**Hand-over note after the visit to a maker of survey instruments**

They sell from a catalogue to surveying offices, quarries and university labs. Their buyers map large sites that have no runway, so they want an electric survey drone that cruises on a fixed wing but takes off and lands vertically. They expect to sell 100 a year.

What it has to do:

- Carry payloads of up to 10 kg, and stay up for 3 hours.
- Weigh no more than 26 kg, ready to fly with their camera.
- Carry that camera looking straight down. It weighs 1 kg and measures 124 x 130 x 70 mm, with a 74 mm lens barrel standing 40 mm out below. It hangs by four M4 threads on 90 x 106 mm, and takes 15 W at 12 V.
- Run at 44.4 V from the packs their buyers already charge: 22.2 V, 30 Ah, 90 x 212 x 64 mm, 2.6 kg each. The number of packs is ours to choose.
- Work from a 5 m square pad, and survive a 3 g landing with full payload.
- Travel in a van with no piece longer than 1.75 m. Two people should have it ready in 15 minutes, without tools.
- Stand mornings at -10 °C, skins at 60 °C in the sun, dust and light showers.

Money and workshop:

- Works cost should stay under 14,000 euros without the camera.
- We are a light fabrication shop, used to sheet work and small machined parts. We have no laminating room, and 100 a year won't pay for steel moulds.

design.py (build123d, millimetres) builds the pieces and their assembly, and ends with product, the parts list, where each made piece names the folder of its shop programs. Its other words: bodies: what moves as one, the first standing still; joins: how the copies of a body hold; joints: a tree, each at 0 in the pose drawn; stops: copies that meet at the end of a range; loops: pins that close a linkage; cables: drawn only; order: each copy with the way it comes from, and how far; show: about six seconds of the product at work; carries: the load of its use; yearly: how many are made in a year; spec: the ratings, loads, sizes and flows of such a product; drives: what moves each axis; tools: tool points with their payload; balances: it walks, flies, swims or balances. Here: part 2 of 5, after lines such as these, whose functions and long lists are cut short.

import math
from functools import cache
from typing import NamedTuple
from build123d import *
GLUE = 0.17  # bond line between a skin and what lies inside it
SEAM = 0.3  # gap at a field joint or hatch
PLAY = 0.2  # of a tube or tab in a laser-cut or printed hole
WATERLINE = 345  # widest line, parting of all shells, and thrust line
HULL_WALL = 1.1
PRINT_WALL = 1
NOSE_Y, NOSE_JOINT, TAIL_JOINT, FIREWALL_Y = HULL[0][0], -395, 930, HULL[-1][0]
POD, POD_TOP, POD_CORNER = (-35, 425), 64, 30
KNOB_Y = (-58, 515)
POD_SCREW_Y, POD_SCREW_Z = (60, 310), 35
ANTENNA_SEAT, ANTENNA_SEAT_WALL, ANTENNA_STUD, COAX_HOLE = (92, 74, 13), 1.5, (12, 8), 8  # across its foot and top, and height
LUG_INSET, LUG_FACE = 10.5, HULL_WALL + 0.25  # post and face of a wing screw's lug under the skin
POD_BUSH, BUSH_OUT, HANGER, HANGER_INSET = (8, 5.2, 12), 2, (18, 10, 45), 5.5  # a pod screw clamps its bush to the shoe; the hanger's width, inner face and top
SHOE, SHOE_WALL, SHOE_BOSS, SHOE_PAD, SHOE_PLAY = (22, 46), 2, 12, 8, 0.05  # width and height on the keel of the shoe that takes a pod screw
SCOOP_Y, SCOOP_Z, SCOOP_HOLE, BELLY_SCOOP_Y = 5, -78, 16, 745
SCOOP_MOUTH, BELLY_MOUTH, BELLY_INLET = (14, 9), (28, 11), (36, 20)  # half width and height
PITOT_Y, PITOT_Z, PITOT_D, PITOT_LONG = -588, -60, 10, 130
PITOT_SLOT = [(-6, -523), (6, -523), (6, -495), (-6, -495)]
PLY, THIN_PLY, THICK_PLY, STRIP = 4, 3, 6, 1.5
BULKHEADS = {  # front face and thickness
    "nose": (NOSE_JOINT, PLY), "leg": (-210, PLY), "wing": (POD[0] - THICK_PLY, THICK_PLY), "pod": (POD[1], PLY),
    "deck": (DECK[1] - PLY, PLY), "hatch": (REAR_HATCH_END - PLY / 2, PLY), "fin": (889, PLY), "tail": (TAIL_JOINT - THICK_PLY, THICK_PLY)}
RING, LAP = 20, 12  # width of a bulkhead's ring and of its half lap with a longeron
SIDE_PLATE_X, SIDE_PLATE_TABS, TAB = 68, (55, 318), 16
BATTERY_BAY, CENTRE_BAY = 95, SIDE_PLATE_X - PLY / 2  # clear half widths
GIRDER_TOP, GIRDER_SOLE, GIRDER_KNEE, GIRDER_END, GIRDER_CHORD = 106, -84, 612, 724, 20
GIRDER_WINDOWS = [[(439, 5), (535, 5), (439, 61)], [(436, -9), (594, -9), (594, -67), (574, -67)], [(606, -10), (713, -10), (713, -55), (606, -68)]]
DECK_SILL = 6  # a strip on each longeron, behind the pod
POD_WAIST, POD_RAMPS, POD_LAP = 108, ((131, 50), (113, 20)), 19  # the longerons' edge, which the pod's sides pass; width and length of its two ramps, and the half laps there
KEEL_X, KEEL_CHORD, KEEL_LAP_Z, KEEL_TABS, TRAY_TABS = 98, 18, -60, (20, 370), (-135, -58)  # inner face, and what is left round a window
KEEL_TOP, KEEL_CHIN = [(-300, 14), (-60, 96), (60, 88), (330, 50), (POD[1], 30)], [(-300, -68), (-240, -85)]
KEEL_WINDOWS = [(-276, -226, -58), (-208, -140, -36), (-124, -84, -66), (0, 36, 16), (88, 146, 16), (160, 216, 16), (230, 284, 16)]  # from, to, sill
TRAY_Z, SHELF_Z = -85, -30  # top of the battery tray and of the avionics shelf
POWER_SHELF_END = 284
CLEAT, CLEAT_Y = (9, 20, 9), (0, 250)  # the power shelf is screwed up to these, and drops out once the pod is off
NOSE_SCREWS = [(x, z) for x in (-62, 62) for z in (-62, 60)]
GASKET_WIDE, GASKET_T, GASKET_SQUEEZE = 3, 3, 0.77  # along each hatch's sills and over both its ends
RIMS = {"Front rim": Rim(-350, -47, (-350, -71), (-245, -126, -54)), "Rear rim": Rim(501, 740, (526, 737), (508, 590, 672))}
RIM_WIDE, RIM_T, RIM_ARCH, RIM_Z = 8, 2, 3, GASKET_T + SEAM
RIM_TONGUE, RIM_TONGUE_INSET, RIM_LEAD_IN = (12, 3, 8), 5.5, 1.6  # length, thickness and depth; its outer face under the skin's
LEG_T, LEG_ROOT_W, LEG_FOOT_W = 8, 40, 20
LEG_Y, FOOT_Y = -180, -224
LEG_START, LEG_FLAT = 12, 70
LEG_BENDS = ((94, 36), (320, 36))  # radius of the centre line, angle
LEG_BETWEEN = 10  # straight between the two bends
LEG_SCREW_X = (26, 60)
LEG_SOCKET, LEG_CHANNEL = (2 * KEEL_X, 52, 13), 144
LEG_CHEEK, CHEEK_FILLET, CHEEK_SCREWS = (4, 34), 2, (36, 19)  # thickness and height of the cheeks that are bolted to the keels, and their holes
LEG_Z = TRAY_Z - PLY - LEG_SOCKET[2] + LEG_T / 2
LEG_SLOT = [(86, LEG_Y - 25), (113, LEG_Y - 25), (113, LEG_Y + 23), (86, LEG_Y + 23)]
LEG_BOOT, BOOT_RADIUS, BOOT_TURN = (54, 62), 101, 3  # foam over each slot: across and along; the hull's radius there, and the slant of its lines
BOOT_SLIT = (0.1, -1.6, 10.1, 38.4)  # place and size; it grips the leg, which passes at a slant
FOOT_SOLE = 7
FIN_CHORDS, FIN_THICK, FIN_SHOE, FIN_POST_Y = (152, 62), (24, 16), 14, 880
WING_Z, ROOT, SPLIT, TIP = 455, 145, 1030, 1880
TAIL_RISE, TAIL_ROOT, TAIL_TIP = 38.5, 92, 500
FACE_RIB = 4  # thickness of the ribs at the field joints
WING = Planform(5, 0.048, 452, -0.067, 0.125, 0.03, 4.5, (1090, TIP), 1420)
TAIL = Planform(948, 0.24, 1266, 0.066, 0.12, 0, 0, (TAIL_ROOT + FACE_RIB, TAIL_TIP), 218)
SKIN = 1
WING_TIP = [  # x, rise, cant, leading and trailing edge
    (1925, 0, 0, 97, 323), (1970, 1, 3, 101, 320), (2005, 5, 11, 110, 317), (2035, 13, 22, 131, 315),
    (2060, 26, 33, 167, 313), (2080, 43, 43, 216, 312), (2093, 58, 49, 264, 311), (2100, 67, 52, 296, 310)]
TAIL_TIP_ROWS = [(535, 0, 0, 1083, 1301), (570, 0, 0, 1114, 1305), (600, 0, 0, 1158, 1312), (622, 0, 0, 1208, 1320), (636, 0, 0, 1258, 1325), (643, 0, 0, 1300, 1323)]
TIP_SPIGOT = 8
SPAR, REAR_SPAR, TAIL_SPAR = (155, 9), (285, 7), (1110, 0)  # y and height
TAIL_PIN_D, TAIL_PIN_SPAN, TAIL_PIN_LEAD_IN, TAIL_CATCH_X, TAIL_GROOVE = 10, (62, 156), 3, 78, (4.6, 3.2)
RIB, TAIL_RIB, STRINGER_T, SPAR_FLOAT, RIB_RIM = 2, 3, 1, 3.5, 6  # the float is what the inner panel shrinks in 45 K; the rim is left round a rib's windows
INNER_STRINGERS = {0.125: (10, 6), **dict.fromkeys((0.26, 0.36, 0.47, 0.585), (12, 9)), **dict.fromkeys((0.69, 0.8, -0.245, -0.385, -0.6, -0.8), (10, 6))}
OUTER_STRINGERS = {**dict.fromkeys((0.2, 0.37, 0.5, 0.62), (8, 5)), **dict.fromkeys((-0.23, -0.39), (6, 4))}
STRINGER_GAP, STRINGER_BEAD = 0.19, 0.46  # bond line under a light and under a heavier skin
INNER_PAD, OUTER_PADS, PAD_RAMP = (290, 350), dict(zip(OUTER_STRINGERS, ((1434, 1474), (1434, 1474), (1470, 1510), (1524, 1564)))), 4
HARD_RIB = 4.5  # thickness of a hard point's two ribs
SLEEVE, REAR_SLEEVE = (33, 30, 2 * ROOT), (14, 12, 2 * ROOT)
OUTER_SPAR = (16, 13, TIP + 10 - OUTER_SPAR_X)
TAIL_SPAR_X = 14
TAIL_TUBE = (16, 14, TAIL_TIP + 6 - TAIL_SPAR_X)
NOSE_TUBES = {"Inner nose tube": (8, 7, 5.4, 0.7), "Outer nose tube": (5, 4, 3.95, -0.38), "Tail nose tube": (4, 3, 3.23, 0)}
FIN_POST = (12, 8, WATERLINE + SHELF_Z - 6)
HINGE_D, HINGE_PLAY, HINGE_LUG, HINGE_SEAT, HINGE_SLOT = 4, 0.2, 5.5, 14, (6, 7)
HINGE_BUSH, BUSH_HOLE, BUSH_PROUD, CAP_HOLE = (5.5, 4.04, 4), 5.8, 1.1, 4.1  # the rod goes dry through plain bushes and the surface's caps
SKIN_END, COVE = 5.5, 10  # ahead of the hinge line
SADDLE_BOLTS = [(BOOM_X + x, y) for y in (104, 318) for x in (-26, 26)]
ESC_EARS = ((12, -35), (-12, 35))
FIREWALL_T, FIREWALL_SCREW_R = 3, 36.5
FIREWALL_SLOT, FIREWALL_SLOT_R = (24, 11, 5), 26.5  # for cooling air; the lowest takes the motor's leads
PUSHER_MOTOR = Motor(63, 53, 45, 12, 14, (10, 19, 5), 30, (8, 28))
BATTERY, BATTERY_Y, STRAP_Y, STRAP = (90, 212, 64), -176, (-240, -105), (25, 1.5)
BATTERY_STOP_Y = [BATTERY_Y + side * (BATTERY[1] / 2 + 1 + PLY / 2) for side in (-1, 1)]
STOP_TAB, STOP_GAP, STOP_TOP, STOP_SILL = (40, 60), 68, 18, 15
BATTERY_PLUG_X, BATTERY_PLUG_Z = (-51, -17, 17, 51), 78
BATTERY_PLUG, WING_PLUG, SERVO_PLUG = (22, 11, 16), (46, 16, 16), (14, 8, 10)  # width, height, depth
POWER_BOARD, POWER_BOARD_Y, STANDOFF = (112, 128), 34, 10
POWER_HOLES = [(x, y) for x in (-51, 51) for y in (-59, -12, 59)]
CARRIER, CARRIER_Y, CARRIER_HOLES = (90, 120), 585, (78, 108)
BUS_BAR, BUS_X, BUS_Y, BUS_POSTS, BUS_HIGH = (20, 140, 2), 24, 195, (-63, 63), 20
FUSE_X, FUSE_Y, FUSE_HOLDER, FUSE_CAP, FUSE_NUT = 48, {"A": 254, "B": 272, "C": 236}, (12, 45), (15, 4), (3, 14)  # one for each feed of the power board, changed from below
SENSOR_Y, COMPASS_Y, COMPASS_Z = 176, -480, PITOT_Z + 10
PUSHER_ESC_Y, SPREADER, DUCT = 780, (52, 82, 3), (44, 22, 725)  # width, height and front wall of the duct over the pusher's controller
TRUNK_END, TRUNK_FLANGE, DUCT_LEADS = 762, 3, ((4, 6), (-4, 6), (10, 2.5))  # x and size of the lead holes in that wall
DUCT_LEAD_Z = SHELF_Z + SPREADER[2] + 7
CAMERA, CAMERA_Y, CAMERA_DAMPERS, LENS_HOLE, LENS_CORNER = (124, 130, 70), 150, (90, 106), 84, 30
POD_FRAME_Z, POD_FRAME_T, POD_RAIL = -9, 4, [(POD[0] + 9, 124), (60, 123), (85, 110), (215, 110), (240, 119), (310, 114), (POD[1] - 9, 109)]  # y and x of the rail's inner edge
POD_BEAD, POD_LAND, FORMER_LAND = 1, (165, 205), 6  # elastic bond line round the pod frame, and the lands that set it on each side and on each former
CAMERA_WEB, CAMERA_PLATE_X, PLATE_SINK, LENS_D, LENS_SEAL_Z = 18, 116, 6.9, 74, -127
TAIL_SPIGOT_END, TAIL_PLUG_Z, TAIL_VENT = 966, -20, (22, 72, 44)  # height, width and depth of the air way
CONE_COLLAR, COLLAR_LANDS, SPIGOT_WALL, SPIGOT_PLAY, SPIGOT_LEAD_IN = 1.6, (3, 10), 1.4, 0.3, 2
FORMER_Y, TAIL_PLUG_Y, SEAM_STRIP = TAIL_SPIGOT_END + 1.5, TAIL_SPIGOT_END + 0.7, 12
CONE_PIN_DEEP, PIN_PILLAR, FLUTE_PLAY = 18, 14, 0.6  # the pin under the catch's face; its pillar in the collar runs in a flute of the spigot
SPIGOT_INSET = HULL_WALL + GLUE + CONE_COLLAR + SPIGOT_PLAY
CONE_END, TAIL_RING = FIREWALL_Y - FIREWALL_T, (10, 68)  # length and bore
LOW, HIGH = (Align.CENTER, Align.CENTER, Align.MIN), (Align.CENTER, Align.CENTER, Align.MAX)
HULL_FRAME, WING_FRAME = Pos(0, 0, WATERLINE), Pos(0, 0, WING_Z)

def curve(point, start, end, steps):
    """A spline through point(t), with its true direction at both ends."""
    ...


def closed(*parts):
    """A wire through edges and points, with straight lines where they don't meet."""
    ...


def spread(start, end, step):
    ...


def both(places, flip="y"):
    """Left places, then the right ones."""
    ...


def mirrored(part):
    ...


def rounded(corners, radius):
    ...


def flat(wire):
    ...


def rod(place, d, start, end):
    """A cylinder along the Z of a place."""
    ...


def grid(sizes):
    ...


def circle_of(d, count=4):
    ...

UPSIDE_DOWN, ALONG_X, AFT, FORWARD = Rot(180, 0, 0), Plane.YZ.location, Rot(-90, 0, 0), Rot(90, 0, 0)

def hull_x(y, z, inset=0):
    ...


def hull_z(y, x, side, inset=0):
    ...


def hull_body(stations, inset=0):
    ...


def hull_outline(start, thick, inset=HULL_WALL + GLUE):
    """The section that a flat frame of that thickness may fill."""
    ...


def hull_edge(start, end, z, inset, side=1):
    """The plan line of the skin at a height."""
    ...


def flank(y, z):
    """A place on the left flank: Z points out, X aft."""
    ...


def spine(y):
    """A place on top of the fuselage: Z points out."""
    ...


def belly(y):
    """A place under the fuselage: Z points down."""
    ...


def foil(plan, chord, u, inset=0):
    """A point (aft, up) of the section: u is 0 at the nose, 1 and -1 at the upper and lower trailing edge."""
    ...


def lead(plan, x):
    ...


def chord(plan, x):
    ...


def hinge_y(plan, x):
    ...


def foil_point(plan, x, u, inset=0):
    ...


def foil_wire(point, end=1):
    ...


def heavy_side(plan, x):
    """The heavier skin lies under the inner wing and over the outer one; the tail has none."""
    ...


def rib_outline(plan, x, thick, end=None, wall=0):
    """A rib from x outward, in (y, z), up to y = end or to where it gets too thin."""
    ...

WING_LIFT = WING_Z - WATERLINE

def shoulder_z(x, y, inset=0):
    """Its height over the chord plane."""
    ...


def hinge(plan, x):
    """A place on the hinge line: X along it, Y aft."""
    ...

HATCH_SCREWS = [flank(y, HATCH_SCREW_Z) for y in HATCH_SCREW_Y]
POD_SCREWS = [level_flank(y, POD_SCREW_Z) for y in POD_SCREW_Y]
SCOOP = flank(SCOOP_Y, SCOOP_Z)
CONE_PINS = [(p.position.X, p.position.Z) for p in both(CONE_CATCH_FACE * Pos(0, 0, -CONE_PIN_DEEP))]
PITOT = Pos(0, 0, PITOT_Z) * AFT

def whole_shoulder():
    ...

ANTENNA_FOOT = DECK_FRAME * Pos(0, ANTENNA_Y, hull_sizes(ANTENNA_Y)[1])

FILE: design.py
def make_antenna_seat():
    """A hollow cone on the shoulder, which sets the antenna level and hides its nut."""
    (foot, top, high), wall, under = ANTENNA_SEAT, ANTENNA_SEAT_WALL, -8
    with BuildPart() as cone:
        with BuildSketch(Plane.XZ):
            Polygon((foot / 2, under), (foot / 2, 0), (top / 2, high), (0, high), (0, high - wall), (top / 2 - wall * 0.6, high - wall), (foot / 2 - wall, -wall / 3), (foot / 2 - wall, under), align=None)
        revolve(axis=Axis.Z)
        Hole((ANTENNA_STUD[0] + PLAY) / 2)
        add(ANTENNA_FOOT.inverse() * Pos(0, 0, GLUE) * whole_shoulder(), mode=Mode.SUBTRACT)
    with BuildPart() as seat_above:
        add(cone.solids().sort_by(Axis.Z)[-1])
    return seat_above.part


def tip(plan, start, rows, spar, spar_d):
    """A hollow tip with a spigot that enters the skins, and the outer seat of the hinge rod."""
    def section(row, inset=0, end=1):
        x, rise, cant, front, back = row
        front += 2 * inset
        place = Pos(x, front, rise) * Rot(0, -cant, 0)
        return foil_wire(lambda u: (place * Pos(0, *tuple(foil(plan, back - front, u, inset))[:2])).position, end)

    def straight(x):
        return x, 0, 0, lead(plan, x), lead(plan, x) + chord(plan, x)

    line, spigot_end = hinge(plan, start), hinge_y(plan, start) - COVE - RIB - 4
    with BuildPart() as end:
        add(Solid.make_loft([section(row) for row in (straight(start), *rows)]))
        add(Solid.make_loft([section(row, PRINT_WALL, 0.965) for row in (straight(start + 1.2), *(r for r in rows if r[4] - r[3] > 60))]), mode=Mode.SUBTRACT)
        with BuildSketch(Plane.YZ.offset(start)):
            add(rib_outline(plan, start, 0, spigot_end))
            add(rib_outline(plan, start, 0, spigot_end - 1.5, 1.5), mode=Mode.SUBTRACT)
            with Locations(spar):
                Circle(spar_d / 2 + 1.5)
        extrude(amount=-TIP_SPIGOT)
        add(rod(line * ALONG_X, HINGE_D + 5, 0.5, HINGE_SEAT + 1.5))
        add([rod(line * ALONG_X, HINGE_D + 0.6, -1, HINGE_SEAT), rod(line * ALONG_X, HINGE_BUSH[0] + PLAY, -1, HINGE_BUSH[2] - BUSH_PROUD)], mode=Mode.SUBTRACT)
        with BuildSketch(Plane.YZ.offset(start)):
            with Locations(spar):
                Circle((spar_d + PLAY) / 2)
            with Locations(((spar[0] + spigot_end) / 2 + 5, plan.hinge_z * 1.4)):
                SlotOverall(spigot_end - spar[0] - 26, 12)
        extrude(amount=TIP_SPIGOT + 1, both=True, mode=Mode.SUBTRACT)
    return end.part


@cache
def make_left_wing_tip(): return tip(WING, TIP, WING_TIP, SPAR, OUTER_SPAR[0])
def make_right_wing_tip(): return mirrored(make_left_wing_tip())
def make_tail_tip(): return tip(TAIL, TAIL_TIP, TAIL_TIP_ROWS, TAIL_SPAR, TAIL_TUBE[0])


def scoop(place, mouth):
    """The pod's two air the bays, the belly's feeds the duct over the pusher's controller; all air leaves by the firewall."""
    def blister(inset):
        rows = ((-16 - inset, 1, 1), (-4, 1, 0.95), (10, 0.9, 0.6), (24 - 3 * inset, 0.65, 0.17))
        return Solid.make_loft([Wire([Edge.make_ellipse(wide * mouth[0] - inset, high * mouth[1] + 4 - inset, Plane.YZ.shift_origin((0, 0, -4)).offset(x))]) for x, wide, high in rows])

    with BuildPart() as inlet:
        add(place * blister(0))
        add(place * blister(PRINT_WALL + 0.2), mode=Mode.SUBTRACT)
        add(hull_body(spread(place.position.Y - 40, place.position.Y + 50, 30), -GLUE), mode=Mode.SUBTRACT)
    return inlet.part


def make_left_scoop(): return scoop(SCOOP, SCOOP_MOUTH)
def make_right_scoop(): return mirrored(make_left_scoop())
def make_belly_scoop(): return scoop(belly(BELLY_SCOOP_Y) * Rot(0, 0, -90), BELLY_MOUTH)


# The fuselage's frame. Bulkheads are drawn in (x, z), the rest in (x, y) unless noted; all lie about their middle plane

def bulkhead(name, windows=(), holes=(), cuts=(), ring=False, floor=None, clear=None):
    """A plate or ring with windows (x, z, width, height, radius); floor is a level sill in the ring, and clear its half width."""
    start, thick = BULKHEADS[name]
    with BuildPart() as frame:
        with BuildSketch():
            add(hull_outline(start, thick, HULL_WALL + GLUE / (2 if name == "wing" else 1)))  # the shoulder rises away from the wing bulkhead
            if ring:
                with BuildSketch(mode=Mode.SUBTRACT):
                    add(hull_outline(start, thick, RING))
                    if floor:
                        with Locations((0, floor)):
                            Rectangle(400, 200, align=(Align.CENTER, Align.MAX), mode=Mode.SUBTRACT)
                    if clear:
                        Rectangle(2 * clear, 400, mode=Mode.INTERSECT)
            for x, z, wide, high, radius in windows:
                with Locations((x, z)):
                    RectangleRounded(wide, high, radius, mode=Mode.SUBTRACT)
            for x, z, d in holes:
                with Locations((x, z)):
                    Circle(d / 2, mode=Mode.SUBTRACT)
            for x, z, wide, high in (*cuts, *((side * (lap_x(name) + 20), -PLY / 2, 40, PLY + PLAY) for side in (-1, 1))):
                with Locations((x, z)):
                    Rectangle(wide, high, mode=Mode.SUBTRACT)
        extrude(amount=thick / 2, both=True)
    return frame.part


def lap_x(name):
    return round(hull_x(BULKHEADS[name][0], 0) - (POD_LAP if name in ("wing", "pod") else LAP))


def bulkhead_place(name):
    return HULL_FRAME * Pos(0, BULKHEADS[name][0] + BULKHEADS[name][1] / 2) * FORWARD


def back_of(name):
    return sum(BULKHEADS[name])


def make_nose_bulkhead():
    return bulkhead("nose", [(0, 38, 100, 76, 20), (0, -60, 90, 30, 12), *((side * 76, 27, 24, 34, 10) for side in (-1, 1)), *((side * 66, -27, 44, 26, 12) for side in (-1, 1))], [(x, z, 4.5) for x, z in NOSE_SCREWS])


def make_nose_ring():
    start = NOSE_JOINT - THICK_PLY
    with BuildPart() as ring:
        with BuildSketch():
            add(hull_outline(start, THICK_PLY))
            add(hull_outline(start, THICK_PLY, 7), mode=Mode.SUBTRACT)
            for x, z in NOSE_SCREWS:
                with Locations(Pos(x, z) * Rot(0, 0, math.degrees(math.atan2(z, x)))):
                    SlotCenterPoint((6, 0), (12, 0), 13)
                    Circle(5 / 2, mode=Mode.SUBTRACT)
        extrude(amount=THICK_PLY / 2, both=True)
        with BuildSketch(Plane.XY.offset(THICK_PLY / 2)):  # stiffening lip
            add(hull_outline(start, THICK_PLY, 5.5))
            add(hull_outline(start, THICK_PLY, 7), mode=Mode.SUBTRACT)
        extrude(amount=5)
    return ring.part


def make_pitot_boss():
    """Closes the slot in the chin from inside, and carries the compass far from the heavy leads."""
    start, end = PITOT_SLOT[0][1] - 6, PITOT_Y + PITOT_LONG - 10
    with BuildPart() as boss:
        add(rod(PITOT, PITOT_D + 8, start, end))
        with Locations((0, COMPASS_Y, COMPASS_Z)):
            Box(22, 22, 4, align=HIGH)
        add(hull_body(spread(start - 5, end + 5, 15), HULL_WALL + GLUE), mode=Mode.INTERSECT)
        add(rod(PITOT, PITOT_D + PLAY, PITOT_Y, end), mode=Mode.SUBTRACT)
    return boss.part


KEEL_MIDDLE, KEEL_OUTSIDE = KEEL_X + THIN_PLY / 2, KEEL_X + THIN_PLY


def make_leg_frame():
    cuts = [(0, 100 - PLY / 2, 400, 200), (0, TRAY_Z - PLY + 100, 2 * BATTERY_BAY, 200), (0, KEEL_LAP_Z + 100, 2 * KEEL_OUTSIDE + PLAY, 200)]
    return bulkhead("leg", [(0, -112, 70, 14, 6.9)], cuts=cuts)


def make_wing_bulkhead():
    plugs = [(x, BATTERY_PLUG_Z, BATTERY_PLUG[0] + PLAY, BATTERY_PLUG[1] + PLAY) for x in BATTERY_PLUG_X]
    slots = [(side * KEEL_MIDDLE, 100, THIN_PLY + PLAY, 200) for side in (-1, 1)]
    return bulkhead("wing", [(0, -58, 170, 88, 28), (0, 35, 176, 46, 15), (0, 114, 120, 36, 17)], cuts=plugs + slots)


SHELF_WIDE, TAIL_LEADS, BAY_OUTLET = (52, 42), (-34, -8, 10), (0, 60, 14)  # half widths of the avionics shelf; x, z and size of two holes


def make_hatch_bulkhead():
    """Shut but for the duct and the bays' outlet, so that the tail cone draws on both."""
    cuts = [(0, SHELF_Z - PLY / 2, 2 * SHELF_WIDE[1] + PLAY, PLY + PLAY), (0, SHELF_Z + DUCT[1] / 2, *DUCT[:2])]
    return bulkhead("hatch", holes=[TAIL_LEADS, BAY_OUTLET], cuts=cuts)


def girder_slots(top):
    return [(side * SIDE_PLATE_X, (top + GIRDER_SOLE) / 2, PLY + PLAY, top - GIRDER_SOLE + PLAY) for side in (-1, 1)]


def make_pod_bulkhead(): return bulkhead("pod", cuts=girder_slots(GIRDER_TOP), ring=True, clear=lap_x("pod") - RING + LAP)
def make_deck_bulkhead(): return bulkhead("deck", [(0, -71, 112, 50, 18)], cuts=girder_slots(0), ring=True, floor=SHELF_Z - PLY)
def make_fin_frame(): return bulkhead("fin", ring=True, floor=SHELF_Z - PLY)
def make_tail_bulkhead(): return bulkhead("tail", [(0, 13, 102, 84, 26)], [(*p, TAIL_PIN_D + 2 * PLAY) for p in CONE_PINS])


def make_longeron():
    inset = HULL_WALL + GLUE
    inner = [(BATTERY_BAY - 10, NOSE_JOINT), (KEEL_OUTSIDE, KEEL_TOP[0][0]), (KEEL_OUTSIDE, POD[0]), (CENTRE_BAY, POD[0]), (CENTRE_BAY, POD[1]),
             (CENTRE_BAY + PLY, POD[1]), (CENTRE_BAY + PLY, GIRDER_END), (52, TAIL_JOINT)]
    with BuildPart() as longeron:
        with BuildSketch():
            add(flat(closed(hull_edge(NOSE_JOINT, TAIL_JOINT, -PLY, inset), *inner[::-1])))
            for name, (start, thick) in BULKHEADS.items():
                with Locations((lap_x(name), start + thick / 2)):
                    Rectangle(130, thick + PLAY, align=(Align.MAX, Align.CENTER), mode=Mode.SUBTRACT)
            (front, front_ramp), (back, back_ramp) = POD_RAMPS
            add(flat(closed((front, POD[0]), (POD_WAIST, POD[0] + front_ramp), (POD_WAIST, POD[1] - back_ramp), (back, POD[1]), (ROOT, POD[1]), (ROOT, POD[0]))), mode=Mode.SUBTRACT)
            with Locations(*[(KEEL_MIDDLE, y) for y in KEEL_TABS]):
                Rectangle(THIN_PLY + PLAY, TAB + PLAY, mode=Mode.SUBTRACT)
            with Locations(*[(SIDE_PLATE_X, y) for y in SIDE_PLATE_TABS]):
                Rectangle(PLY + PLAY, TAB + PLAY, mode=Mode.SUBTRACT)
            with Locations(*[(84, y) for y in (10, 102, 182, 262, 374)], (86, 542)):
                SlotOverall(68, 19, rotation=90, mode=Mode.SUBTRACT)
            with Locations(*[(116, y) for y in (-165, -88)]):
                SlotOverall(62, 16, rotation=90, mode=Mode.SUBTRACT)
            with Locations(*[upright(flank(y, 0)) * Pos(0, RIM_TONGUE_INSET - PLAY / 2) for rim in RIMS.values() for y in rim.tongues]):
                Rectangle(RIM_TONGUE[0] + 3, PLY + PLAY, align=(Align.CENTER, Align.MIN), mode=Mode.SUBTRACT)
        extrude(amount=PLY / 2, both=True)
    return longeron.part


def along_skin(start, end, z, inset, wide):
    """The plan of a strip that follows the left flank."""
    return flat(closed(hull_edge(start, end, z, inset), hull_edge(end, start, z, inset + wide)))


def make_rear_sill():
    """Bonded on the longeron and to the flank's foot; it closes shoulder and hull to a tube."""
    return board(along_skin(back_of("pod"), BULKHEADS["deck"][0], PLY, HULL_WALL + GLUE, DECK_SILL), PLY)


CHEEK_HOLES = [(LEG_Y + y, TRAY_Z - PLY + LEG_CHEEK[1] / 2 + z) for y, z in grid(CHEEK_SCREWS)]


def keel_top(y):
    (y0, z0), (y1, z1) = next(ends for ends in zip(KEEL_TOP, KEEL_TOP[1:]) if y <= ends[1][0])
    return z0 + (z1 - z0) * (y - y0) / (y1 - y0)


def make_keel():
    """Takes the batteries' and the legs' moment across the wing bulkhead, and carries the pod; drawn in (y, z)."""
    sole, wall, (frame, thick) = TRAY_Z - PLY, BULKHEADS["wing"][0], BULKHEADS["leg"]
    with BuildPart() as keel:
        with BuildSketch():
            add(flat(closed(*KEEL_CHIN, (frame - 12, sole), (wall, sole), (wall, 0), (POD[1], 0), *KEEL_TOP[::-1])))
            with Locations(*[(y, -PLY / 2) for y in KEEL_TABS]):
                Rectangle(TAB, PLY)
            with Locations(*[(y, TRAY_Z - PLY / 2) for y in TRAY_TABS]):
                Rectangle(TAB + PLAY, PLY + PLAY, mode=Mode.SUBTRACT)
            with Locations((frame + thick / 2, KEEL_LAP_Z)):
                Rectangle(thick + PLAY, 40, align=(Align.CENTER, Align.MAX), mode=Mode.SUBTRACT)
            for start, end, sill in KEEL_WINDOWS:
                add(rounded([(start, sill), (end, sill), (end, keel_top(end) - KEEL_CHORD), (start, keel_top(start) - KEEL_CHORD)], 9), mode=Mode.SUBTRACT)
            with Locations(*CHEEK_HOLES):
                Circle(4.2 / 2, mode=Mode.SUBTRACT)
        extrude(amount=THIN_PLY / 2, both=True)
    return keel.part


def make_side_plate():
    """Carries the spar sleeves, and the tail's moment from the rear hull to them; between them it is open only for the wing's leads. Drawn in (y, z)."""
    outside = SIDE_PLATE_X + PLY / 2
    top = Edge.make_spline([Vector(y, WING_LIFT + shoulder_z(outside, y, HULL_WALL + GLUE)) for y in spread(*POD, 15)])
    belly_edge = curve(lambda y: Vector(y, hull_z(y, outside, -1, HULL_WALL + GLUE / 3)), GIRDER_END, GIRDER_KNEE + 4, 4)  # its corner rests on the belly, and a fillet fills the wedge
    over = [(POD[1], GIRDER_TOP), (back_of("pod") + 2, GIRDER_TOP), (GIRDER_KNEE, 0), (GIRDER_END, 0)]
    under = [(GIRDER_KNEE - 2 * GIRDER_CHORD, GIRDER_SOLE), (POD[1], -GIRDER_CHORD), (POD[1], 0)]
    with BuildPart() as plate:
        with BuildSketch():
            add(flat(closed(top, *over, belly_edge, (GIRDER_KNEE, GIRDER_SOLE), *under, (POD[0], 0))))
            for corners in GIRDER_WINDOWS:
                add(rounded(corners, 7), mode=Mode.SUBTRACT)
            for (y, z), tube in ((SPAR, SLEEVE), (REAR_SPAR, REAR_SLEEVE)):
                with Locations((y, z + WING_LIFT)):
                    Circle((tube[0] + PLAY) / 2, mode=Mode.SUBTRACT)
            for y, z, long, high in ((12, 68, 66, 100), (88, 68, 60, 100), (155, 46, 48, 56), (222, 104, 60, 52), (290, 48, 50, 60), (368, 68, 80, 100)):
                with Locations((y, z)):
                    RectangleRounded(long, high, 14, mode=Mode.SUBTRACT)
            with Locations(*[(y, -PLY / 2) for y in SIDE_PLATE_TABS]):
                Rectangle(TAB, PLY)
        extrude(amount=PLY / 2, both=True)
    return plate.part


def board(outline, thick, holes=(), windows=()):
    """A flat piece with holes (x, y, d) and windows (x, y, width, length, radius)."""
    with BuildPart() as plate:
        with BuildSketch():
            add(outline)
            for x, y, d in holes:
                with Locations((x, y)):
                    Circle(d / 2, mode=Mode.SUBTRACT)
            for x, y, wide, long, radius in windows:
                with Locations((x, y)):
                    RectangleRounded(wide, long, radius, mode=Mode.SUBTRACT)
        extrude(amount=thick / 2, both=True)
    return plate.part


def symmetric(*half):
    return flat(closed(*half, *((-x, y) for x, y in half[::-1])))


def tabs(edge, reach, stations, long):
    """Corners of tabs along an edge at x = edge."""
    return [(x, y + way * long / 2) for y in stations for x, way in ((edge, -1), (reach, -1), (reach, 1), (edge, 1))]


def make_battery_tray():
    wide, front = BATTERY[0] + 1, BATTERY_Y - BATTERY[1] / 2
    outline = symmetric((66, front - 12), (wide, front + 12), *tabs(wide, KEEL_OUTSIDE - PLAY, TRAY_TABS, TAB), (wide, BULKHEADS["wing"][0]))
    slots = [(side * sum(STOP_TAB) / 2, y, STOP_TAB[1] - STOP_TAB[0] + PLAY, PLY + PLAY, 0.3) for side in (-1, 1) for y in BATTERY_STOP_Y]
    return board(outline, PLY, [(side * x, LEG_Y, 11) for side in (-1, 1) for x in LEG_SCREW_X],
                 [*((x, y, 56, long, 12) for x in (-44, 44) for y, long in ((-246, 44), (-118, 60))), *slots])


def make_battery_stop():
    """Keeps the packs from sliding; drawn in (x, z). Its tabs stand in the tray, its edges lie against the keels."""
    (inner, outer), wide = STOP_TAB, KEEL_X - PLAY / 2
    return board(symmetric((inner, TRAY_Z), (inner, TRAY_Z - PLY), (outer, TRAY_Z - PLY), (outer, TRAY_Z), (wide - 13, TRAY_Z), (wide, TRAY_Z + 20),
                           (wide, STOP_TOP), (STOP_GAP, STOP_TOP), (STOP_GAP, TRAY_Z + STOP_SILL)), PLY)


BUS_SCREWS = [(side * BUS_X, BUS_Y + y) for side in (1, -1) for y in BUS_POSTS]
POWER_SCREWS = [(x, POWER_BOARD_Y + y) for x, y in POWER_HOLES]
CARRIER_SCREWS = [(x, CARRIER_Y + y) for x, y in grid(CARRIER_HOLES)]
CAMERA_SCREWS = [(x, CAMERA_Y + y) for x, y in grid(CAMERA_DAMPERS)]
PLATE_SCREWS = [(x, CAMERA_Y + y) for x, y in grid((2 * CAMERA_PLATE_X, CAMERA_DAMPERS[1]))]
CLEAT_SCREWS = [(side * (CENTRE_BAY - CLEAT[0] / 2), y) for side in (1, -1) for y in CLEAT_Y]
PAYLOAD_SOCKET = (0, 228)

def make_power_shelf():
    wide = CENTRE_BAY - PLAY
    windows = [(0, POWER_BOARD_Y, 86, 112, 12), (0, 132, 26, 62, 10), (0, 202, 40, 24, 10), (0, 258, 26, 32, 10), *((x, y, 20, 56, 9) for x in (-46, 46) for y in (132, 194)),
               (*PAYLOAD_SOCKET, SERVO_PLUG[0] + PLAY, SERVO_PLUG[1] + PLAY, 0.3)]
    holes = [(*p, 3.4) for p in POWER_SCREWS + CLEAT_SCREWS] + [(*p, 4.5) for p in BUS_SCREWS] + [(FUSE_X, y, FUSE_HOLDER[0] + PLAY) for y in FUSE_Y.values()]
    return board(symmetric((wide, POD[0] + SEAM), (wide, POWER_SHELF_END)), THIN_PLY, holes, windows)


def make_shelf_cleat():
    with BuildPart() as cleat:
        Box(*CLEAT, align=LOW)
        Hole(4 / 2)
    return cleat.part


def make_avionics_shelf():
    front, rear = SHELF_WIDE
    outline = symmetric((front, BULKHEADS["deck"][0]), (front, 740), (rear, BULKHEADS["hatch"][0] - 6), (rear, BULKHEADS["tail"][0]))
    windows = [(0, CARRIER_Y - 8, 60, 146, 14), *((x, 690, 20, 30, 8) for x in (-31, 31)), (0, (DUCT[2] + TRUNK_END) / 2, DUCT[0], TRUNK_END - DUCT[2], 2),
               (0, 793, DUCT[0], 50, 6), (0, 850, 56, 24, 11), (0, 908, 56, 18, 8)]
    return board(outline, PLY, [(*p, 3.4) for p in CARRIER_SCREWS] + [(0, FIN_POST_Y, FIN_POST[0] + PLAY)], windows)


def make_fin_socket():
    """Takes the fin post's side load from the belly into the fin frame."""
    top, wall = SHELF_Z - PLY, BULKHEADS["fin"][0]
    with BuildPart() as socket:
        add(rod(Pos(0, FIN_POST_Y), FIN_POST[0] + 5, top - 60, top))
        with Locations((0, wall, top)):
            Box(70, 2, 60, align=(Align.CENTER, Align.MAX, Align.MAX))
            Box(12, wall - FIN_POST_Y, 60, align=(Align.CENTER, Align.MAX, Align.MAX))
        add(hull_body(spread(FIN_POST_Y - 20, wall + 10, 10), HULL_WALL + GLUE), mode=Mode.INTERSECT)
        add(rod(Pos(0, FIN_POST_Y), FIN_POST[0] + PLAY, top - 60, top), mode=Mode.SUBTRACT)
    return socket.part


def make_duct():
    """A hood over the pusher's controller and the air trunk's mouth, held by the controller's screws."""
    (wide, high, front), end = DUCT, BULKHEADS["hatch"][0] - PLAY
    with BuildPart() as duct:
        with Locations((0, end, SHELF_Z + PLAY)):
            Box(wide + 2 * PRINT_WALL, end - front + PRINT_WALL, high + PRINT_WALL - PLAY, align=(Align.CENTER, Align.MAX, Align.MIN))
            Box(wide, end - front, high - PLAY, align=(Align.CENTER, Align.MAX, Align.MIN), mode=Mode.SUBTRACT)
        with Locations((0, PUSHER_ESC_Y, SHELF_Z)):
            Box(SPREADER[0], SPREADER[1] + 2 * PLAY, SPREADER[2] + PLAY, align=LOW, mode=Mode.SUBTRACT)
        for x, y in ESC_EARS:
            add(rod(Pos(x, PUSHER_ESC_Y - y), 7, SHELF_Z + SPREADER[2] + 3, SHELF_Z + high + PRINT_WALL))
            add(rod(Pos(x, PUSHER_ESC_Y - y), 3.4, SHELF_Z, 0), mode=Mode.SUBTRACT)
        add([rod(Pos(x, front, DUCT_LEAD_Z) * FORWARD, d, 0, PRINT_WALL) for x, d in DUCT_LEADS], mode=Mode.SUBTRACT)
    return duct.part


def make_air_trunk():
    """Bonded to belly and shelf, it leads all of the belly scoop's air up into the duct."""
    (wide, _, front), top = DUCT, SHELF_Z - PLY

    def inside(inset):
        return hull_body(spread(front - 20, TRUNK_END + 20, 20), inset)

    with BuildPart() as trunk:
        with Locations((0, (front + TRUNK_END) / 2, top)):
            Box(wide + 2 * TRUNK_FLANGE, TRUNK_END - front + 2 * TRUNK_FLANGE, 70, align=HIGH)
        with BuildPart(mode=Mode.PRIVATE) as between_flanges:
            with Locations((0, (front + TRUNK_END) / 2, top - PRINT_WALL)):
                Box(2 * wide, 2 * wide - 20, 70, align=HIGH)
                Box(wide + 2 * PRINT_WALL, TRUNK_END - front + 2 * PRINT_WALL, 70, align=HIGH, mode=Mode.SUBTRACT)
            add(inside(HULL_WALL + GLUE + PRINT_WALL), mode=Mode.INTERSECT)
        add(between_flanges.part, mode=Mode.SUBTRACT)
        with Locations((0, (front + TRUNK_END) / 2, top)):
            Box(wide, TRUNK_END - front, 70, align=HIGH, mode=Mode.SUBTRACT)
        add(inside(HULL_WALL + GLUE), mode=Mode.INTERSECT)
    return trunk.part


def gasket(start, end):
    return board(along_skin(start, end, GASKET_T / 2, HULL_WALL - GASKET_SQUEEZE, GASKET_WIDE), GASKET_T)


HOOPS = {"Nose hoop": back_of("nose"), "Wing hoop": BULKHEADS["wing"][0] - GASKET_T, "Deck hoop": back_of("deck"), "Hatch hoop": BULKHEADS["hatch"][0] - GASKET_T}


def hoop(name):
    """The gasket under a hatch's end, stuck to the bulkhead's face; drawn in (x, z)."""
    with BuildPart() as band:
        with BuildSketch():
            add(hull_outline(HOOPS[name], GASKET_T, HULL_WALL - GASKET_SQUEEZE))
            add(hull_outline(HOOPS[name], GASKET_T, HULL_WALL - GASKET_SQUEEZE + GASKET_WIDE), mode=Mode.SUBTRACT)
            Rectangle(400, 200, align=(Align.CENTER, Align.MAX), mode=Mode.SUBTRACT)
        extrude(amount=GASKET_T / 2, both=True)
    return band.part


def make_front_gasket(): return gasket(HOOPS["Nose hoop"] + GASKET_T, HOOPS["Wing hoop"])
def make_rear_gasket(): return gasket(HOOPS["Deck hoop"] + GASKET_T, HOOPS["Hatch hoop"])
def make_nose_hoop(): return hoop("Nose hoop")
def make_wing_hoop(): return hoop("Wing hoop")
def make_deck_hoop(): return hoop("Deck hoop")
def make_hatch_hoop(): return hoop("Hatch hoop")


def hatch_rim(name):
    """Keeps a hatch in shape, and its sills drawn in on their gaskets."""
    (start, end, arches, tongues), inset = RIMS[name], HULL_WALL + GLUE
    (long, thick, deep), face = RIM_TONGUE, RIM_TONGUE_INSET
    with BuildPart() as rim:
        with BuildSketch(Plane.XY.offset(RIM_Z)):
            add(along_skin(start, end, RIM_Z + RIM_T, inset, RIM_WIDE))
        extrude(amount=RIM_T)
        for y in tongues:
            with BuildSketch(Plane(upright(flank(y, 0)) * ALONG_X)):
                Polygon((face, RIM_Z), (face, -PLY), (face + RIM_LEAD_IN, -deep), (face + thick, -deep), (face + thick, RIM_Z), align=None)
            extrude(amount=long / 2, both=True)
        mirror(about=Plane.YZ)
        for y in arches:
            with BuildSketch(Plane.XZ.offset(-y)):
                add(hull_outline(y, RIM_ARCH, inset + 0.02))
                add(hull_outline(y, RIM_ARCH, inset + RIM_WIDE - 1), mode=Mode.SUBTRACT)
                with Locations((0, RIM_Z + RIM_T)):
                    Rectangle(400, 200, align=(Align.CENTER, Align.MAX), mode=Mode.SUBTRACT)
            extrude(amount=RIM_ARCH, dir=(0, 1, 0))
    return rim.part


def make_front_rim(): return hatch_rim("Front rim")
def make_rear_rim(): return hatch_rim("Rear rim")


def upright(place):
    """A place on the flank, stood up: X aft, Y inboard, Z up."""
    return Plane(place.position, x_dir=Plane(place).x_dir, z_dir=(0, 0, 1)).location


HANGER_FEET = [(side * p.X, p.Y) for side in (1, -1) for p in ((upright(place) * Pos(0, HANGER_INSET)).position for place in POD_SCREWS)]


def lug(place):
    """A post on the longeron, with the insert for a hatch's wing screw."""
    boss, base = upright(place).inverse() * place, Pos(0, LUG_INSET, -place.position.Z)
    with BuildPart() as post:
        with Locations(base):
            Box(14, 11, 1 - base.position.Z, align=LOW)
            Box(24, 11, 2, align=LOW)
        add(rod(boss, 13, -LUG_INSET - 5.5, -LUG_FACE))
        add(rod(boss, 6, -LUG_INSET - 2.5, 0), mode=Mode.SUBTRACT)
    return post.part


def make_front_hatch_lug(): return lug(HATCH_SCREWS[0])
def make_rear_hatch_lug(): return lug(HATCH_SCREWS[1])


def pod_hanger(place):
    """Screwed on the pod frame and bonded to the pod's side; it holds the bush of a wing screw. Y points inboard."""
    (wide, inner, top), (x, y, z) = HANGER, place.position
    with BuildPart() as hanger:
        with BuildSketch(Plane.YZ):
            skin_line = [(x - hull_x(y, level, HULL_WALL + GLUE), level - z) for level in (POD_FRAME_Z, *spread(0, top, 9))]
            add(flat(closed(*skin_line, (inner, top - z), (inner, POD_FRAME_Z - z))))
        extrude(amount=wide / 2, both=True)
        with BuildSketch(Plane.XZ.offset(-inner)):
            with Locations((0, -z / 2)):
                RectangleRounded(wide - 6, z / 2, 3)
        extrude(amount=inner - 4, mode=Mode.SUBTRACT)
        add([rod(AFT, POD_BUSH[0] + PLAY, -5, inner), rod(Pos(0, HANGER_INSET, POD_FRAME_Z - z), 2.8, 0, 14)], mode=Mode.SUBTRACT)
    return hanger.part


def make_front_pod_hanger(): return pod_hanger(POD_SCREWS[0])
def make_rear_pod_hanger(): return pod_hanger(POD_SCREWS[1])


SHOE_FACE = HANGER[1] + SHOE_PLAY


def pod_shoe(k):
    """Takes a pod screw's load to keel, longeron and flank; the pod's side slides past its face."""
    place, y, pad = POD_SCREWS[k], POD_SCREW_Y[k], POD_TOP + SEAM + 0.5
    edge = place.position.X - SHOE_FACE - 1
    with BuildPart() as shoe:
        add(rod(place, SHOE_BOSS, -SHOE_FACE - 30, -SHOE_FACE))
        split(bisect_by=Plane.YZ.offset(KEEL_OUTSIDE + 1))
        with BuildSketch(Plane.XZ.offset(-y)):
            add(flat(closed((KEEL_OUTSIDE, 0), (POD_WAIST, 0), (edge, POD_SCREW_Z - SHOE_BOSS), (edge, pad + SHOE_PAD), (edge - 8, pad + SHOE_PAD), (KEEL_OUTSIDE, SHOE[1]))))
        extrude(amount=SHOE_WALL * 0.75, both=True)
        with Locations((KEEL_OUTSIDE, y)):
            Box(SHOE_WALL, *SHOE, align=(Align.MIN, Align.CENTER, Align.MIN))
        with Locations((edge - 3, y, pad)):
            Box(20, SHOE[0], SHOE_PAD, align=(Align.MIN, Align.CENTER, Align.MIN))
        add(hull_body(spread(y - 20, y + 20, 10), HULL_WALL + GLUE), mode=Mode.INTERSECT)
        add(rod(place, 6, -SHOE_FACE - 11, 0), mode=Mode.SUBTRACT)
    return shoe.part


def make_left_front_shoe(): return pod_shoe(0)
def make_left_rear_shoe(): return pod_shoe(1)
def make_right_front_shoe(): return mirrored(pod_shoe(0))
def make_right_rear_shoe(): return mirrored(pod_shoe(1))


def knob_lug(y, wall):
    """The bracket under a hatch knob, on the bulkhead face at y = wall."""
    place, way = spine(y), math.copysign(1, y - wall)
    top = place.position.Z - 7
    with BuildPart() as bracket:
        with BuildSketch(Plane.YZ):
            Polygon((wall, top), (y, top), (y, top - 9), (wall + 3 * way, top - 20), (wall, top - 20), align=None)
        extrude(amount=6, both=True, dir=(1, 0, 0))
        with Locations((0, wall + 1.5 * way, top - 10)):
            Box(34, 3, 20)
        add(rod(place, 15, -18, -HULL_WALL - GLUE))
        add(rod(place, 7, -19, 0), mode=Mode.SUBTRACT)
    return bracket.part


def make_front_knob_lug(): return knob_lug(KNOB_Y[0], BULKHEADS["wing"][0])
def make_rear_knob_lug(): return knob_lug(KNOB_Y[1], back_of("deck"))


KNOB_D, KNOB_HIGH, KNOB_DOME, KNOB_STEM, KNOB_RELIEF = 34, 10, 6, (6, 13), (4.6, 2)


def make_hatch_knob():
    with BuildPart() as knob:
        with BuildSketch(Plane.XZ):
            stem, relief = KNOB_STEM[0] / 2, KNOB_RELIEF[0] / 2
            Polygon((0, -KNOB_STEM[1]), (stem - 0.7, -KNOB_STEM[1]), (stem, 0.7 - KNOB_STEM[1]), (stem, -KNOB_RELIEF[1]), (relief, -KNOB_RELIEF[1]), (relief, 0), (KNOB_D / 2, 0), (KNOB_D / 2, KNOB_HIGH), (0, KNOB_HIGH), align=None)
        revolve(axis=Axis.Z)
        fillet(knob.edges().group_by(Axis.Z)[-1], KNOB_DOME)
    return knob.part


def spigot_section(y, inset):
    """The one section of spigot and collar, set at a station."""
    return Plane.XZ.offset(-y) * hull_outline(TAIL_SPIGOT_END, 0, inset)


def pin_pillars(grow=0):
    """Round each of the cone's pins and on out through the skin, over the collar's length."""
    with BuildPart() as pillars:
        with BuildSketch(Plane.XZ.offset(-TAIL_JOINT)):
            with Locations(*[(x + math.copysign(PIN_PILLAR, x), z) for x, z in CONE_PINS]):
                SlotCenterToCenter(2 * PIN_PILLAR, PIN_PILLAR + 2 * grow)
        extrude(amount=TAIL_JOINT - FORMER_Y)
    return pillars.part


def make_tail_spigot():
    """Centres the tail cone's collar; its end wall carries the tail socket."""
    straight = TAIL_SPIGOT_END - SPIGOT_LEAD_IN
    with BuildPart() as spigot:
        loft([spigot_section(TAIL_JOINT, SPIGOT_INSET), spigot_section(straight, SPIGOT_INSET), spigot_section(TAIL_SPIGOT_END, SPIGOT_INSET + SPIGOT_LEAD_IN / 2)], ruled=True)
        with BuildPart(mode=Mode.PRIVATE) as hollow:
            extrude(spigot_section(TAIL_JOINT + SPIGOT_WALL, SPIGOT_INSET + SPIGOT_WALL), amount=straight - TAIL_JOINT - SPIGOT_WALL, dir=(0, 1, 0))
            extrude(spigot_section(TAIL_JOINT, SPIGOT_INSET + 12), amount=SPIGOT_WALL, dir=(0, 1, 0))
            add(pin_pillars(FLUTE_PLAY + SPIGOT_WALL), mode=Mode.SUBTRACT)
        add([hollow.part, pin_pillars(FLUTE_PLAY)], mode=Mode.SUBTRACT)
        with BuildSketch(Plane.XZ.offset(-TAIL_SPIGOT_END - 1)):
            with Locations((0, TAIL_PLUG_Z)):
                Rectangle(WING_PLUG[0] + PLAY, WING_PLUG[1] + PLAY)
            with Locations((0, TAIL_VENT[0])):
                SlotOverall(*TAIL_VENT[1:])
        extrude(amount=6, mode=Mode.SUBTRACT)
    return spigot.part


def make_cone_collar():
    """A hoop in the mouth of the tail cone, with a land at each end and a pillar for each pin; it takes the tail's moment off the skins' seam."""
    inset = HULL_WALL + GLUE
    with BuildPart() as collar:
        add(hull_body(spread(TAIL_JOINT, FORMER_Y, 19), inset))
        with BuildPart(mode=Mode.PRIVATE) as bore:
            add(hull_body(spread(TAIL_JOINT + COLLAR_LANDS[0], FORMER_Y - COLLAR_LANDS[1], 12), inset + CONE_COLLAR))
            extrude(spigot_section(TAIL_JOINT, SPIGOT_INSET - SPIGOT_PLAY), amount=FORMER_Y - TAIL_JOINT, dir=(0, 1, 0))
            add(pin_pillars(), mode=Mode.SUBTRACT)
        add(bore.part, mode=Mode.SUBTRACT)
        add([rod(Pos(x, 0, z) * AFT, TAIL_PIN_D + PLAY, TAIL_JOINT, FORMER_Y) for x, z in CONE_PINS], mode=Mode.SUBTRACT)
    return collar.part


def make_cone_former():
    windows = [(0, TAIL_PLUG_Z, WING_PLUG[0] + PLAY, WING_PLUG[1] + PLAY, 0.3), (0, *TAIL_VENT, TAIL_VENT[2] / 2 - 1)]
    return board(hull_outline(FORMER_Y, THIN_PLY), THIN_PLY, [(*p, TAIL_PIN_D + PLAY) for p in CONE_PINS], windows)


def seam_strip_place():
    """The middle of the strip behind the cone's left seam, with X along it, and its length."""
    ends = (FORMER_Y + THIN_PLY + SEAM, CONE_END - TAIL_RING[0] - SEAM)
    start, end = (Vector(hull_x(y, -SEAM_STRIP / 2, HULL_WALL + GLUE + STRIP / 2), y) for y in ends)
    return Plane((start + end) / 2, x_dir=end - start, z_dir=(end - start).cross(Vector(0, 0, 1))).location, math.floor((end - start).length)


def make_seam_strip():
    with BuildPart() as strip:
        Box(seam_strip_place()[1], SEAM_STRIP, STRIP)
    return strip.part


def make_tail_yoke():
    """A former with the sockets for both tail spars."""
    y, sockets = TAIL_SPAR[0], both(Rot(0, -TAIL_RISE, 0) * Pos(0, TAIL_SPAR[0]) * ALONG_X)
    with BuildPart() as yoke:
        with Locations((0, y)):
            Box(200, 2, 200)
        with BuildSketch(Plane.XZ.offset(-y)):
            with Locations((0, -26)):
                SlotOverall(76, 28)
            with Locations((0, 35)):
                Circle(13)
        extrude(amount=2, both=True, mode=Mode.SUBTRACT)
        add([rod(place, TAIL_TUBE[0] + 5, 4, TAIL_ROOT) for place in sockets])
        add(hull_body(spread(y - 20, y + 20, 10), HULL_WALL + GLUE), mode=Mode.INTERSECT)
        add([rod(place, TAIL_TUBE[0] + PLAY, TAIL_SPAR_X - 0.5, TAIL_ROOT) for place in sockets], mode=Mode.SUBTRACT)
        with Locations(*both(seam_strip_place()[0])):
            Box(seam_strip_place()[1], SEAM_STRIP + PLAY, STRIP + PLAY, mode=Mode.SUBTRACT)
            Box(seam_strip_place()[1], SEAM_STRIP + PLAY, 5, align=LOW, mode=Mode.SUBTRACT)
    return yoke.part


def make_tail_ring():
    """Carries the firewall's inserts."""
    start, screws = CONE_END - TAIL_RING[0], [Pos(x, 0, z) * AFT for x, z in circle_of(2 * FIREWALL_SCREW_R)]
    with BuildPart() as ring:
        add(hull_body([start, CONE_END], HULL_WALL + GLUE))
        add(rod(AFT, TAIL_RING[1], start, CONE_END), mode=Mode.SUBTRACT)
        add([rod(place, 9, start, CONE_END) for place in screws])
        add([rod(place, 4, start, CONE_END) for place in screws], mode=Mode.SUBTRACT)
    return ring.part


def make_firewall():
    long, wide, radius = FIREWALL_SLOT
    holes = [(*p, 4.5) for p in circle_of(PUSHER_MOTOR.bolts)] + [(*p, 3.4) for p in circle_of(2 * FIREWALL_SCREW_R)] + [(0, 0, 14)]
    return board(hull_outline(CONE_END, FIREWALL_T, 0), FIREWALL_T, holes, [slot for r in (-FIREWALL_SLOT_R, FIREWALL_SLOT_R) for slot in ((0, r, long, wide, radius), (r, 0, wide, long, radius))])


def make_pod_frame():
    """One open ring, through which the payload lifts out on its plate. It lies in elastic polyurethane, so that the shells can grow both ways from its lands."""
    z, (front, back) = POD_FRAME_Z - POD_FRAME_T, POD_LAND
    runs = [(POD[0] + 1, front - PAD_RAMP, POD_BEAD), (front, back, GLUE), (back + PAD_RAMP, POD[1] - 1, POD_BEAD)]
    with BuildSketch() as ring:
        add(flat(closed(*(hull_edge(start, end, z, HULL_WALL + gap) for start, end, gap in runs), *(hull_edge(end, start, z, HULL_WALL + gap, -1) for start, end, gap in runs[::-1]))))
        add(rounded([(x, y) for y, x in POD_RAIL] + [(-x, y) for y, x in POD_RAIL[::-1]], 10), mode=Mode.SUBTRACT)
    return board(ring.sketch, POD_FRAME_T, [(*p, 3) for p in PLATE_SCREWS] + [(*p, 4) for p in HANGER_FEET])


def make_camera_plate():
    """Two webs that lie on the pod frame, the ties between them, and a tab for the payload's plug."""
    with BuildPart() as plate:
        with BuildSketch():
            with Locations((0, CAMERA_Y)):
                with GridLocations(0, CAMERA_DAMPERS[1], 1, 2):
                    RectangleRounded(2 * CAMERA_PLATE_X + 14, CAMERA_WEB, 4)
                with GridLocations(CAMERA_DAMPERS[0], 0, 2, 1):
                    Rectangle(8, CAMERA_DAMPERS[1])
            with Locations((PAYLOAD_SOCKET[0], PAYLOAD_SOCKET[1] - 7)):
                RectangleRounded(SERVO_PLUG[0] + 10, 32, 4)
            with Locations(PAYLOAD_SOCKET):
                RectangleRounded(SERVO_PLUG[0] + PLAY, SERVO_PLUG[1] + PLAY, 0.3, mode=Mode.SUBTRACT)
            with Locations(*CAMERA_SCREWS):
                Circle(4.5 / 2, mode=Mode.SUBTRACT)
        extrude(amount=POD_FRAME_T / 2, both=True)
        with Locations(*[(*p, POD_FRAME_T / 2) for p in PLATE_SCREWS]):
            CounterSinkHole(3.4 / 2, PLATE_SINK / 2, counter_sink_angle=90)
    return plate.part


def make_lens_bezel():
    """Bonded round the lens window; it carries the seal that keeps dust out and the cooling air in."""
    with BuildPart() as bezel:
        with BuildSketch(Plane.XY.offset(LENS_SEAL_Z)):
            with Locations((0, CAMERA_Y)):
                RectangleRounded(LENS_HOLE + 6, LENS_HOLE + 6, LENS_CORNER + 3)
        extrude(amount=-15)
        with BuildSketch(Plane.XY.offset(LENS_SEAL_Z - PRINT_WALL)):
            with Locations((0, CAMERA_Y)):
                RectangleRounded(LENS_HOLE + 1, LENS_HOLE + 1, LENS_CORNER + 0.5)
        extrude(amount=-15, mode=Mode.SUBTRACT)
        add(rod(Pos(0, CAMERA_Y), LENS_D + 6, LENS_SEAL_Z - 5, LENS_SEAL_Z), mode=Mode.SUBTRACT)
        add(hull_body(spread(CAMERA_Y - 60, CAMERA_Y + 60, 30), HULL_WALL + GLUE), mode=Mode.INTERSECT)
    return bezel.part


def make_lens_seal():
    with BuildSketch() as outline:
        Circle(LENS_HOLE / 2 + 2)
    return board(outline.sketch, GASKET_T, [(0, 0, LENS_D - 2.5)])


def pod_former(y):
    top = POD_FRAME_Z - POD_FRAME_T
    with BuildPart() as former:
        with BuildSketch():
            add(hull_outline(y, THIN_PLY))
            add(hull_outline(y, THIN_PLY, RING - 2), mode=Mode.SUBTRACT)
            with Locations((0, top + 100)):
                Rectangle(400, 200, mode=Mode.SUBTRACT)
            with Locations(*[(side * (hull_x(y, top, RING - 2) + FORMER_LAND + RING), top) for side in (-1, 1)]):
                Rectangle(2 * RING, 2 * POD_BEAD, mode=Mode.SUBTRACT)
        extrude(amount=THIN_PLY / 2, both=True)
    return former.part


POD_FORMERS = (POD[0] + 2, POD[1] - 2 - THIN_PLY)


def make_front_pod_former(): return pod_former(POD_FORMERS[0])
def make_rear_pod_former(): return pod_former(POD_FORMERS[1])



def leg_path():
    """Lengths and turns of the leg's centre line, which ends on the sole of its foot."""
    runs = [(LEG_FLAT, 0), (LEG_BENDS[0][0] * math.radians(LEG_BENDS[0][1]), LEG_BENDS[0][1]), (LEG_BETWEEN, 0), (LEG_BENDS[1][0] * math.radians(LEG_BENDS[1][1]), LEG_BENDS[1][1])]
    end = leg_place(sum(long for long, _ in runs), runs)
    return runs + [(round((WATERLINE + LEG_Z + end.position.Z - FOOT_SOLE) / -Plane(end).x_dir.Z), 0)]


def leg_place(along, runs):
    place = Pos(LEG_START, 0, 0)
    for long, turn in runs:
        step = min(along, long)
        radius = long / math.radians(turn) if turn else 0
        place, along = place * (Pos(0, 0, -radius) * Rot(0, turn * step / long, 0) * Pos(0, 0, radius) if turn else Pos(step, 0, 0)), along - step
    return place


LEG_RUNS = leg_path()
LEG_LONG = sum(long for long, _ in LEG_RUNS)


def leg_edges(along):
    """Front and rear edge of the leg, which tapers and sweeps forward beyond its socket."""
    share = max(along - LEG_FLAT, 0) / (LEG_LONG - LEG_FLAT)
    middle, wide = (FOOT_Y - LEG_Y) * share, LEG_ROOT_W + (LEG_FOOT_W - LEG_ROOT_W) * share
    return middle - wide / 2, middle + wide / 2


def make_left_leg():
    def section(along):
        (front, back), place = leg_edges(along), leg_place(along, LEG_RUNS)
        return closed(*((place * Pos(0, y, z * LEG_T / 2)).position for y, z in ((front, -1), (back, -1), (back, 1), (front, 1))))

    with BuildPart() as leg:
        start = 0
        for long, turn in LEG_RUNS:
            add(Solid.make_loft([section(s) for s in spread(start, start + long, long / (6 if turn else 1))]))
            start += long
        with Locations(*[(x, 0, LEG_T / 2) for x in LEG_SCREW_X]):
            Hole(5 / 2, LEG_T)
    return leg.part


def make_right_leg(): return mirrored(make_left_leg())


LEG_FRAME = HULL_FRAME * Pos(0, LEG_Y, LEG_Z)
LEG_END = LEG_FRAME * leg_place(LEG_LONG, LEG_RUNS) * Pos(0, FOOT_Y - LEG_Y)
FOOT = Pos(LEG_END.position.X, FOOT_Y)


def make_foot():
    with BuildPart() as foot:
        with BuildSketch():
            SlotOverall(58, 20, rotation=90)
        extrude(amount=FOOT_SOLE)
        fillet(foot.edges().group_by(Axis.Z)[0], 3)
        with Locations(FOOT.inverse() * LEG_END * Pos(-7, 0)):
            Box(20, LEG_FOOT_W + 12, LEG_T + 5)
        with Locations(FOOT.inverse() * LEG_END * Pos(-15, 0)):
            Box(30, LEG_FOOT_W + 6, LEG_T + PLAY, mode=Mode.SUBTRACT)
    return foot.part


def boot_place():
    """On the skin, in the middle of the left leg's slot: Z points out, X down, Y aft."""
    x, y = (sum(v) / len(LEG_SLOT) for v in zip(*LEG_SLOT))
    return flank(y, hull_z(y, x + 1, -1)) * Rot(0, 0, -90 - BOOT_TURN)


def make_leg_boot():
    """Shuts the leg's slot against water, grit and the loss of cooling air, and lets the leg spring."""
    def band(middle, wide, thick):
        turns = [(middle + way * wide / 2) / (BOOT_RADIUS + GASKET_T / 2) for way in (-1, 0, 1)]
        inner, outer = (Edge.make_three_point_arc(*((r * math.sin(a), 0, r * math.cos(a) - BOOT_RADIUS) for a in turns)) for r in (BOOT_RADIUS - thick, BOOT_RADIUS + GASKET_T + thick))
        return Face(closed(inner, outer.reversed()))

    across, along, wide, long = BOOT_SLIT
    with BuildPart() as boot:
        extrude(band(0, LEG_BOOT[0], 0), amount=LEG_BOOT[1] / 2, both=True)
        extrude(Pos(0, along) * band(across, wide, 1), amount=long / 2, both=True, mode=Mode.SUBTRACT)
    return boot.part


def make_leg_socket():
    """A channel for both legs; its two cheeks take the landing's drag and weight straight into the keels."""
    long, wide, high = LEG_SOCKET
    with BuildPart() as socket:
        Box(LEG_CHANNEL, wide, high, align=LOW)
        Box(LEG_CHANNEL, LEG_ROOT_W + 2 * PLAY, LEG_T, align=LOW, mode=Mode.SUBTRACT)
        with Locations((0, 0, LEG_T)):
            Box(long, wide, high - LEG_T + LEG_CHEEK[1], align=LOW)
        with Locations((0, 0, high)):
            Box(long - 2 * LEG_CHEEK[0], wide, LEG_CHEEK[1], align=LOW, mode=Mode.SUBTRACT)
        fillet(socket.edges().filter_by(Axis.Y).filter_by_position(Axis.Z, high - 1, high + 1), CHEEK_FILLET)
        with Locations(*[(side * x, 0, high) for side in (-1, 1) for x in LEG_SCREW_X]):
            Hole(5.5 / 2)
        for y, z in grid(CHEEK_SCREWS):
            add(rod(Pos(0, y, high + LEG_CHEEK[1] / 2 + z) * ALONG_X, 4, -long / 2, long / 2), mode=Mode.SUBTRACT)
    return socket.part


# Inside the wing and tail. Ribs are drawn in (y, z)

class Stringer(NamedTuple):
    start: float
    end: float
    share: float  # of the chord; negative under the bottom skin
    deep: tuple

    @property
    def gap(self):
        return STRINGER_BEAD if self.share * heavy_side(WING, self.start) > 0 else STRINGER_GAP

    def point(self, x, sunk=0, gap=None):
        """On its middle plane, sunk by a share of its depth."""
        deep = self.deep[0] + (self.deep[1] - self.deep[0]) * (x - self.start) / (self.end - self.start)
        return foil_point(WING, x, math.copysign(math.sqrt(abs(self.share)), self.share), SKIN + (gap or self.gap) + sunk * deep)

    @property
    def outward(self):
        return (self.point(self.start) - self.point(self.start, 1)).normalized()

    @property
    def place(self):
        along = self.point(self.end) - self.point(self.start)
        return Plane(self.point(self.start), x_dir=along, z_dir=along.cross(self.outward)).location


INNER_SPAN, OUTER_SPAN, TAIL_SPAN = ((start + FACE_RIB + PLAY, end - PLAY) for start, end in ((ROOT, SPLIT - FACE_RIB), (SPLIT, TIP - TIP_SPIGOT), (TAIL_ROOT + SEAM, TAIL_TIP - TIP_SPIGOT)))
STRINGERS = {f"{panel} stringer {'ABCDEFGHJKL'[k]}": Stringer(*span, share, deep)
             for panel, span, shares in (("Inner", INNER_SPAN, INNER_STRINGERS), ("Outer", OUTER_SPAN, OUTER_STRINGERS)) for k, (share, deep) in enumerate(shares.items())}
NOSE_SPANS = dict(zip(NOSE_TUBES, ((WING, *INNER_SPAN), (WING, *OUTER_SPAN), (TAIL, *TAIL_SPAN))))
HARD_RIBS, HARD_ENDS = (SADDLE_BOLTS[0][0] - 8, SADDLE_BOLTS[-1][0] + 8 - HARD_RIB), (SADDLE_BOLTS[0][1] - 9, SADDLE_BOLTS[-1][1] + 9)


def laps(x, thick):
    """The notches, in (y, z), of a rib that the stringers cross."""
    def notch(stringer):
        floor, out = (Vector(v.Y, v.Z) for v in (stringer.point(x + thick / 2, 0.5), stringer.outward))
        floor, across = floor - out * PLAY / 4, Vector(out.Y, -out.X) * (STRINGER_T / 2 + PLAY)
        return flat(closed(floor - across, floor + across, floor + across + out * 8, floor - across + out * 8))

    return [notch(stringer) for stringer in STRINGERS.values() if stringer.start < x < stringer.end]


def lapped_strip(name):
    """Bonded to the skin along its whole length; its half laps set the ribs' stations."""
    stringer = STRINGERS[name]
    crossed = [(x, thick) for rib_name, (x, thick) in RIB_X.items() if not rib_name.startswith("Tail")]
    crossed += [(x, HARD_RIB) for x in HARD_RIBS if HARD_ENDS[0] < stringer.point(x).Y < HARD_ENDS[1]]
    pad = []
    if stringer.gap == STRINGER_BEAD:
        front, back = OUTER_PADS[stringer.share] if stringer.start > SPLIT else INNER_PAD
        pad = [(front - PAD_RAMP, 0), (front, 0, STRINGER_GAP), (back, 0, STRINGER_GAP), (back + PAD_RAMP, 0)]

    def outline(*corners):
        return flat(closed(*(tuple((stringer.place.inverse() * Pos(stringer.point(*c))).position)[:2] for c in corners)))

    with BuildPart() as strip:
        with BuildSketch():
            add(outline((stringer.start, 0), *pad, (stringer.end, 0), (stringer.end, 1), (stringer.start, 1)))
            for x, thick in crossed:
                if stringer.start < x < stringer.end:
                    a, b = x - 0.15, x + thick + 0.15
                    add(outline((a, 0.5), (b, 0.5), (b, 1.5), (a, 1.5)), mode=Mode.SUBTRACT)
        extrude(amount=STRINGER_T / 2, both=True)
    return strip.part


def make_inner_stringer_a(): return lapped_strip("Inner stringer A")
def make_inner_stringer_b(): return lapped_strip("Inner stringer B")
def make_inner_stringer_c(): return lapped_strip("Inner stringer C")
def make_inner_stringer_d(): return lapped_strip("Inner stringer D")
def make_inner_stringer_e(): return lapped_strip("Inner stringer E")
def make_inner_stringer_f(): return lapped_strip("Inner stringer F")
def make_inner_stringer_g(): return lapped_strip("Inner stringer G")
def make_inner_stringer_h(): return lapped_strip("Inner stringer H")
def make_inner_stringer_j(): return lapped_strip("Inner stringer J")
def make_inner_stringer_k(): return lapped_strip("Inner stringer K")
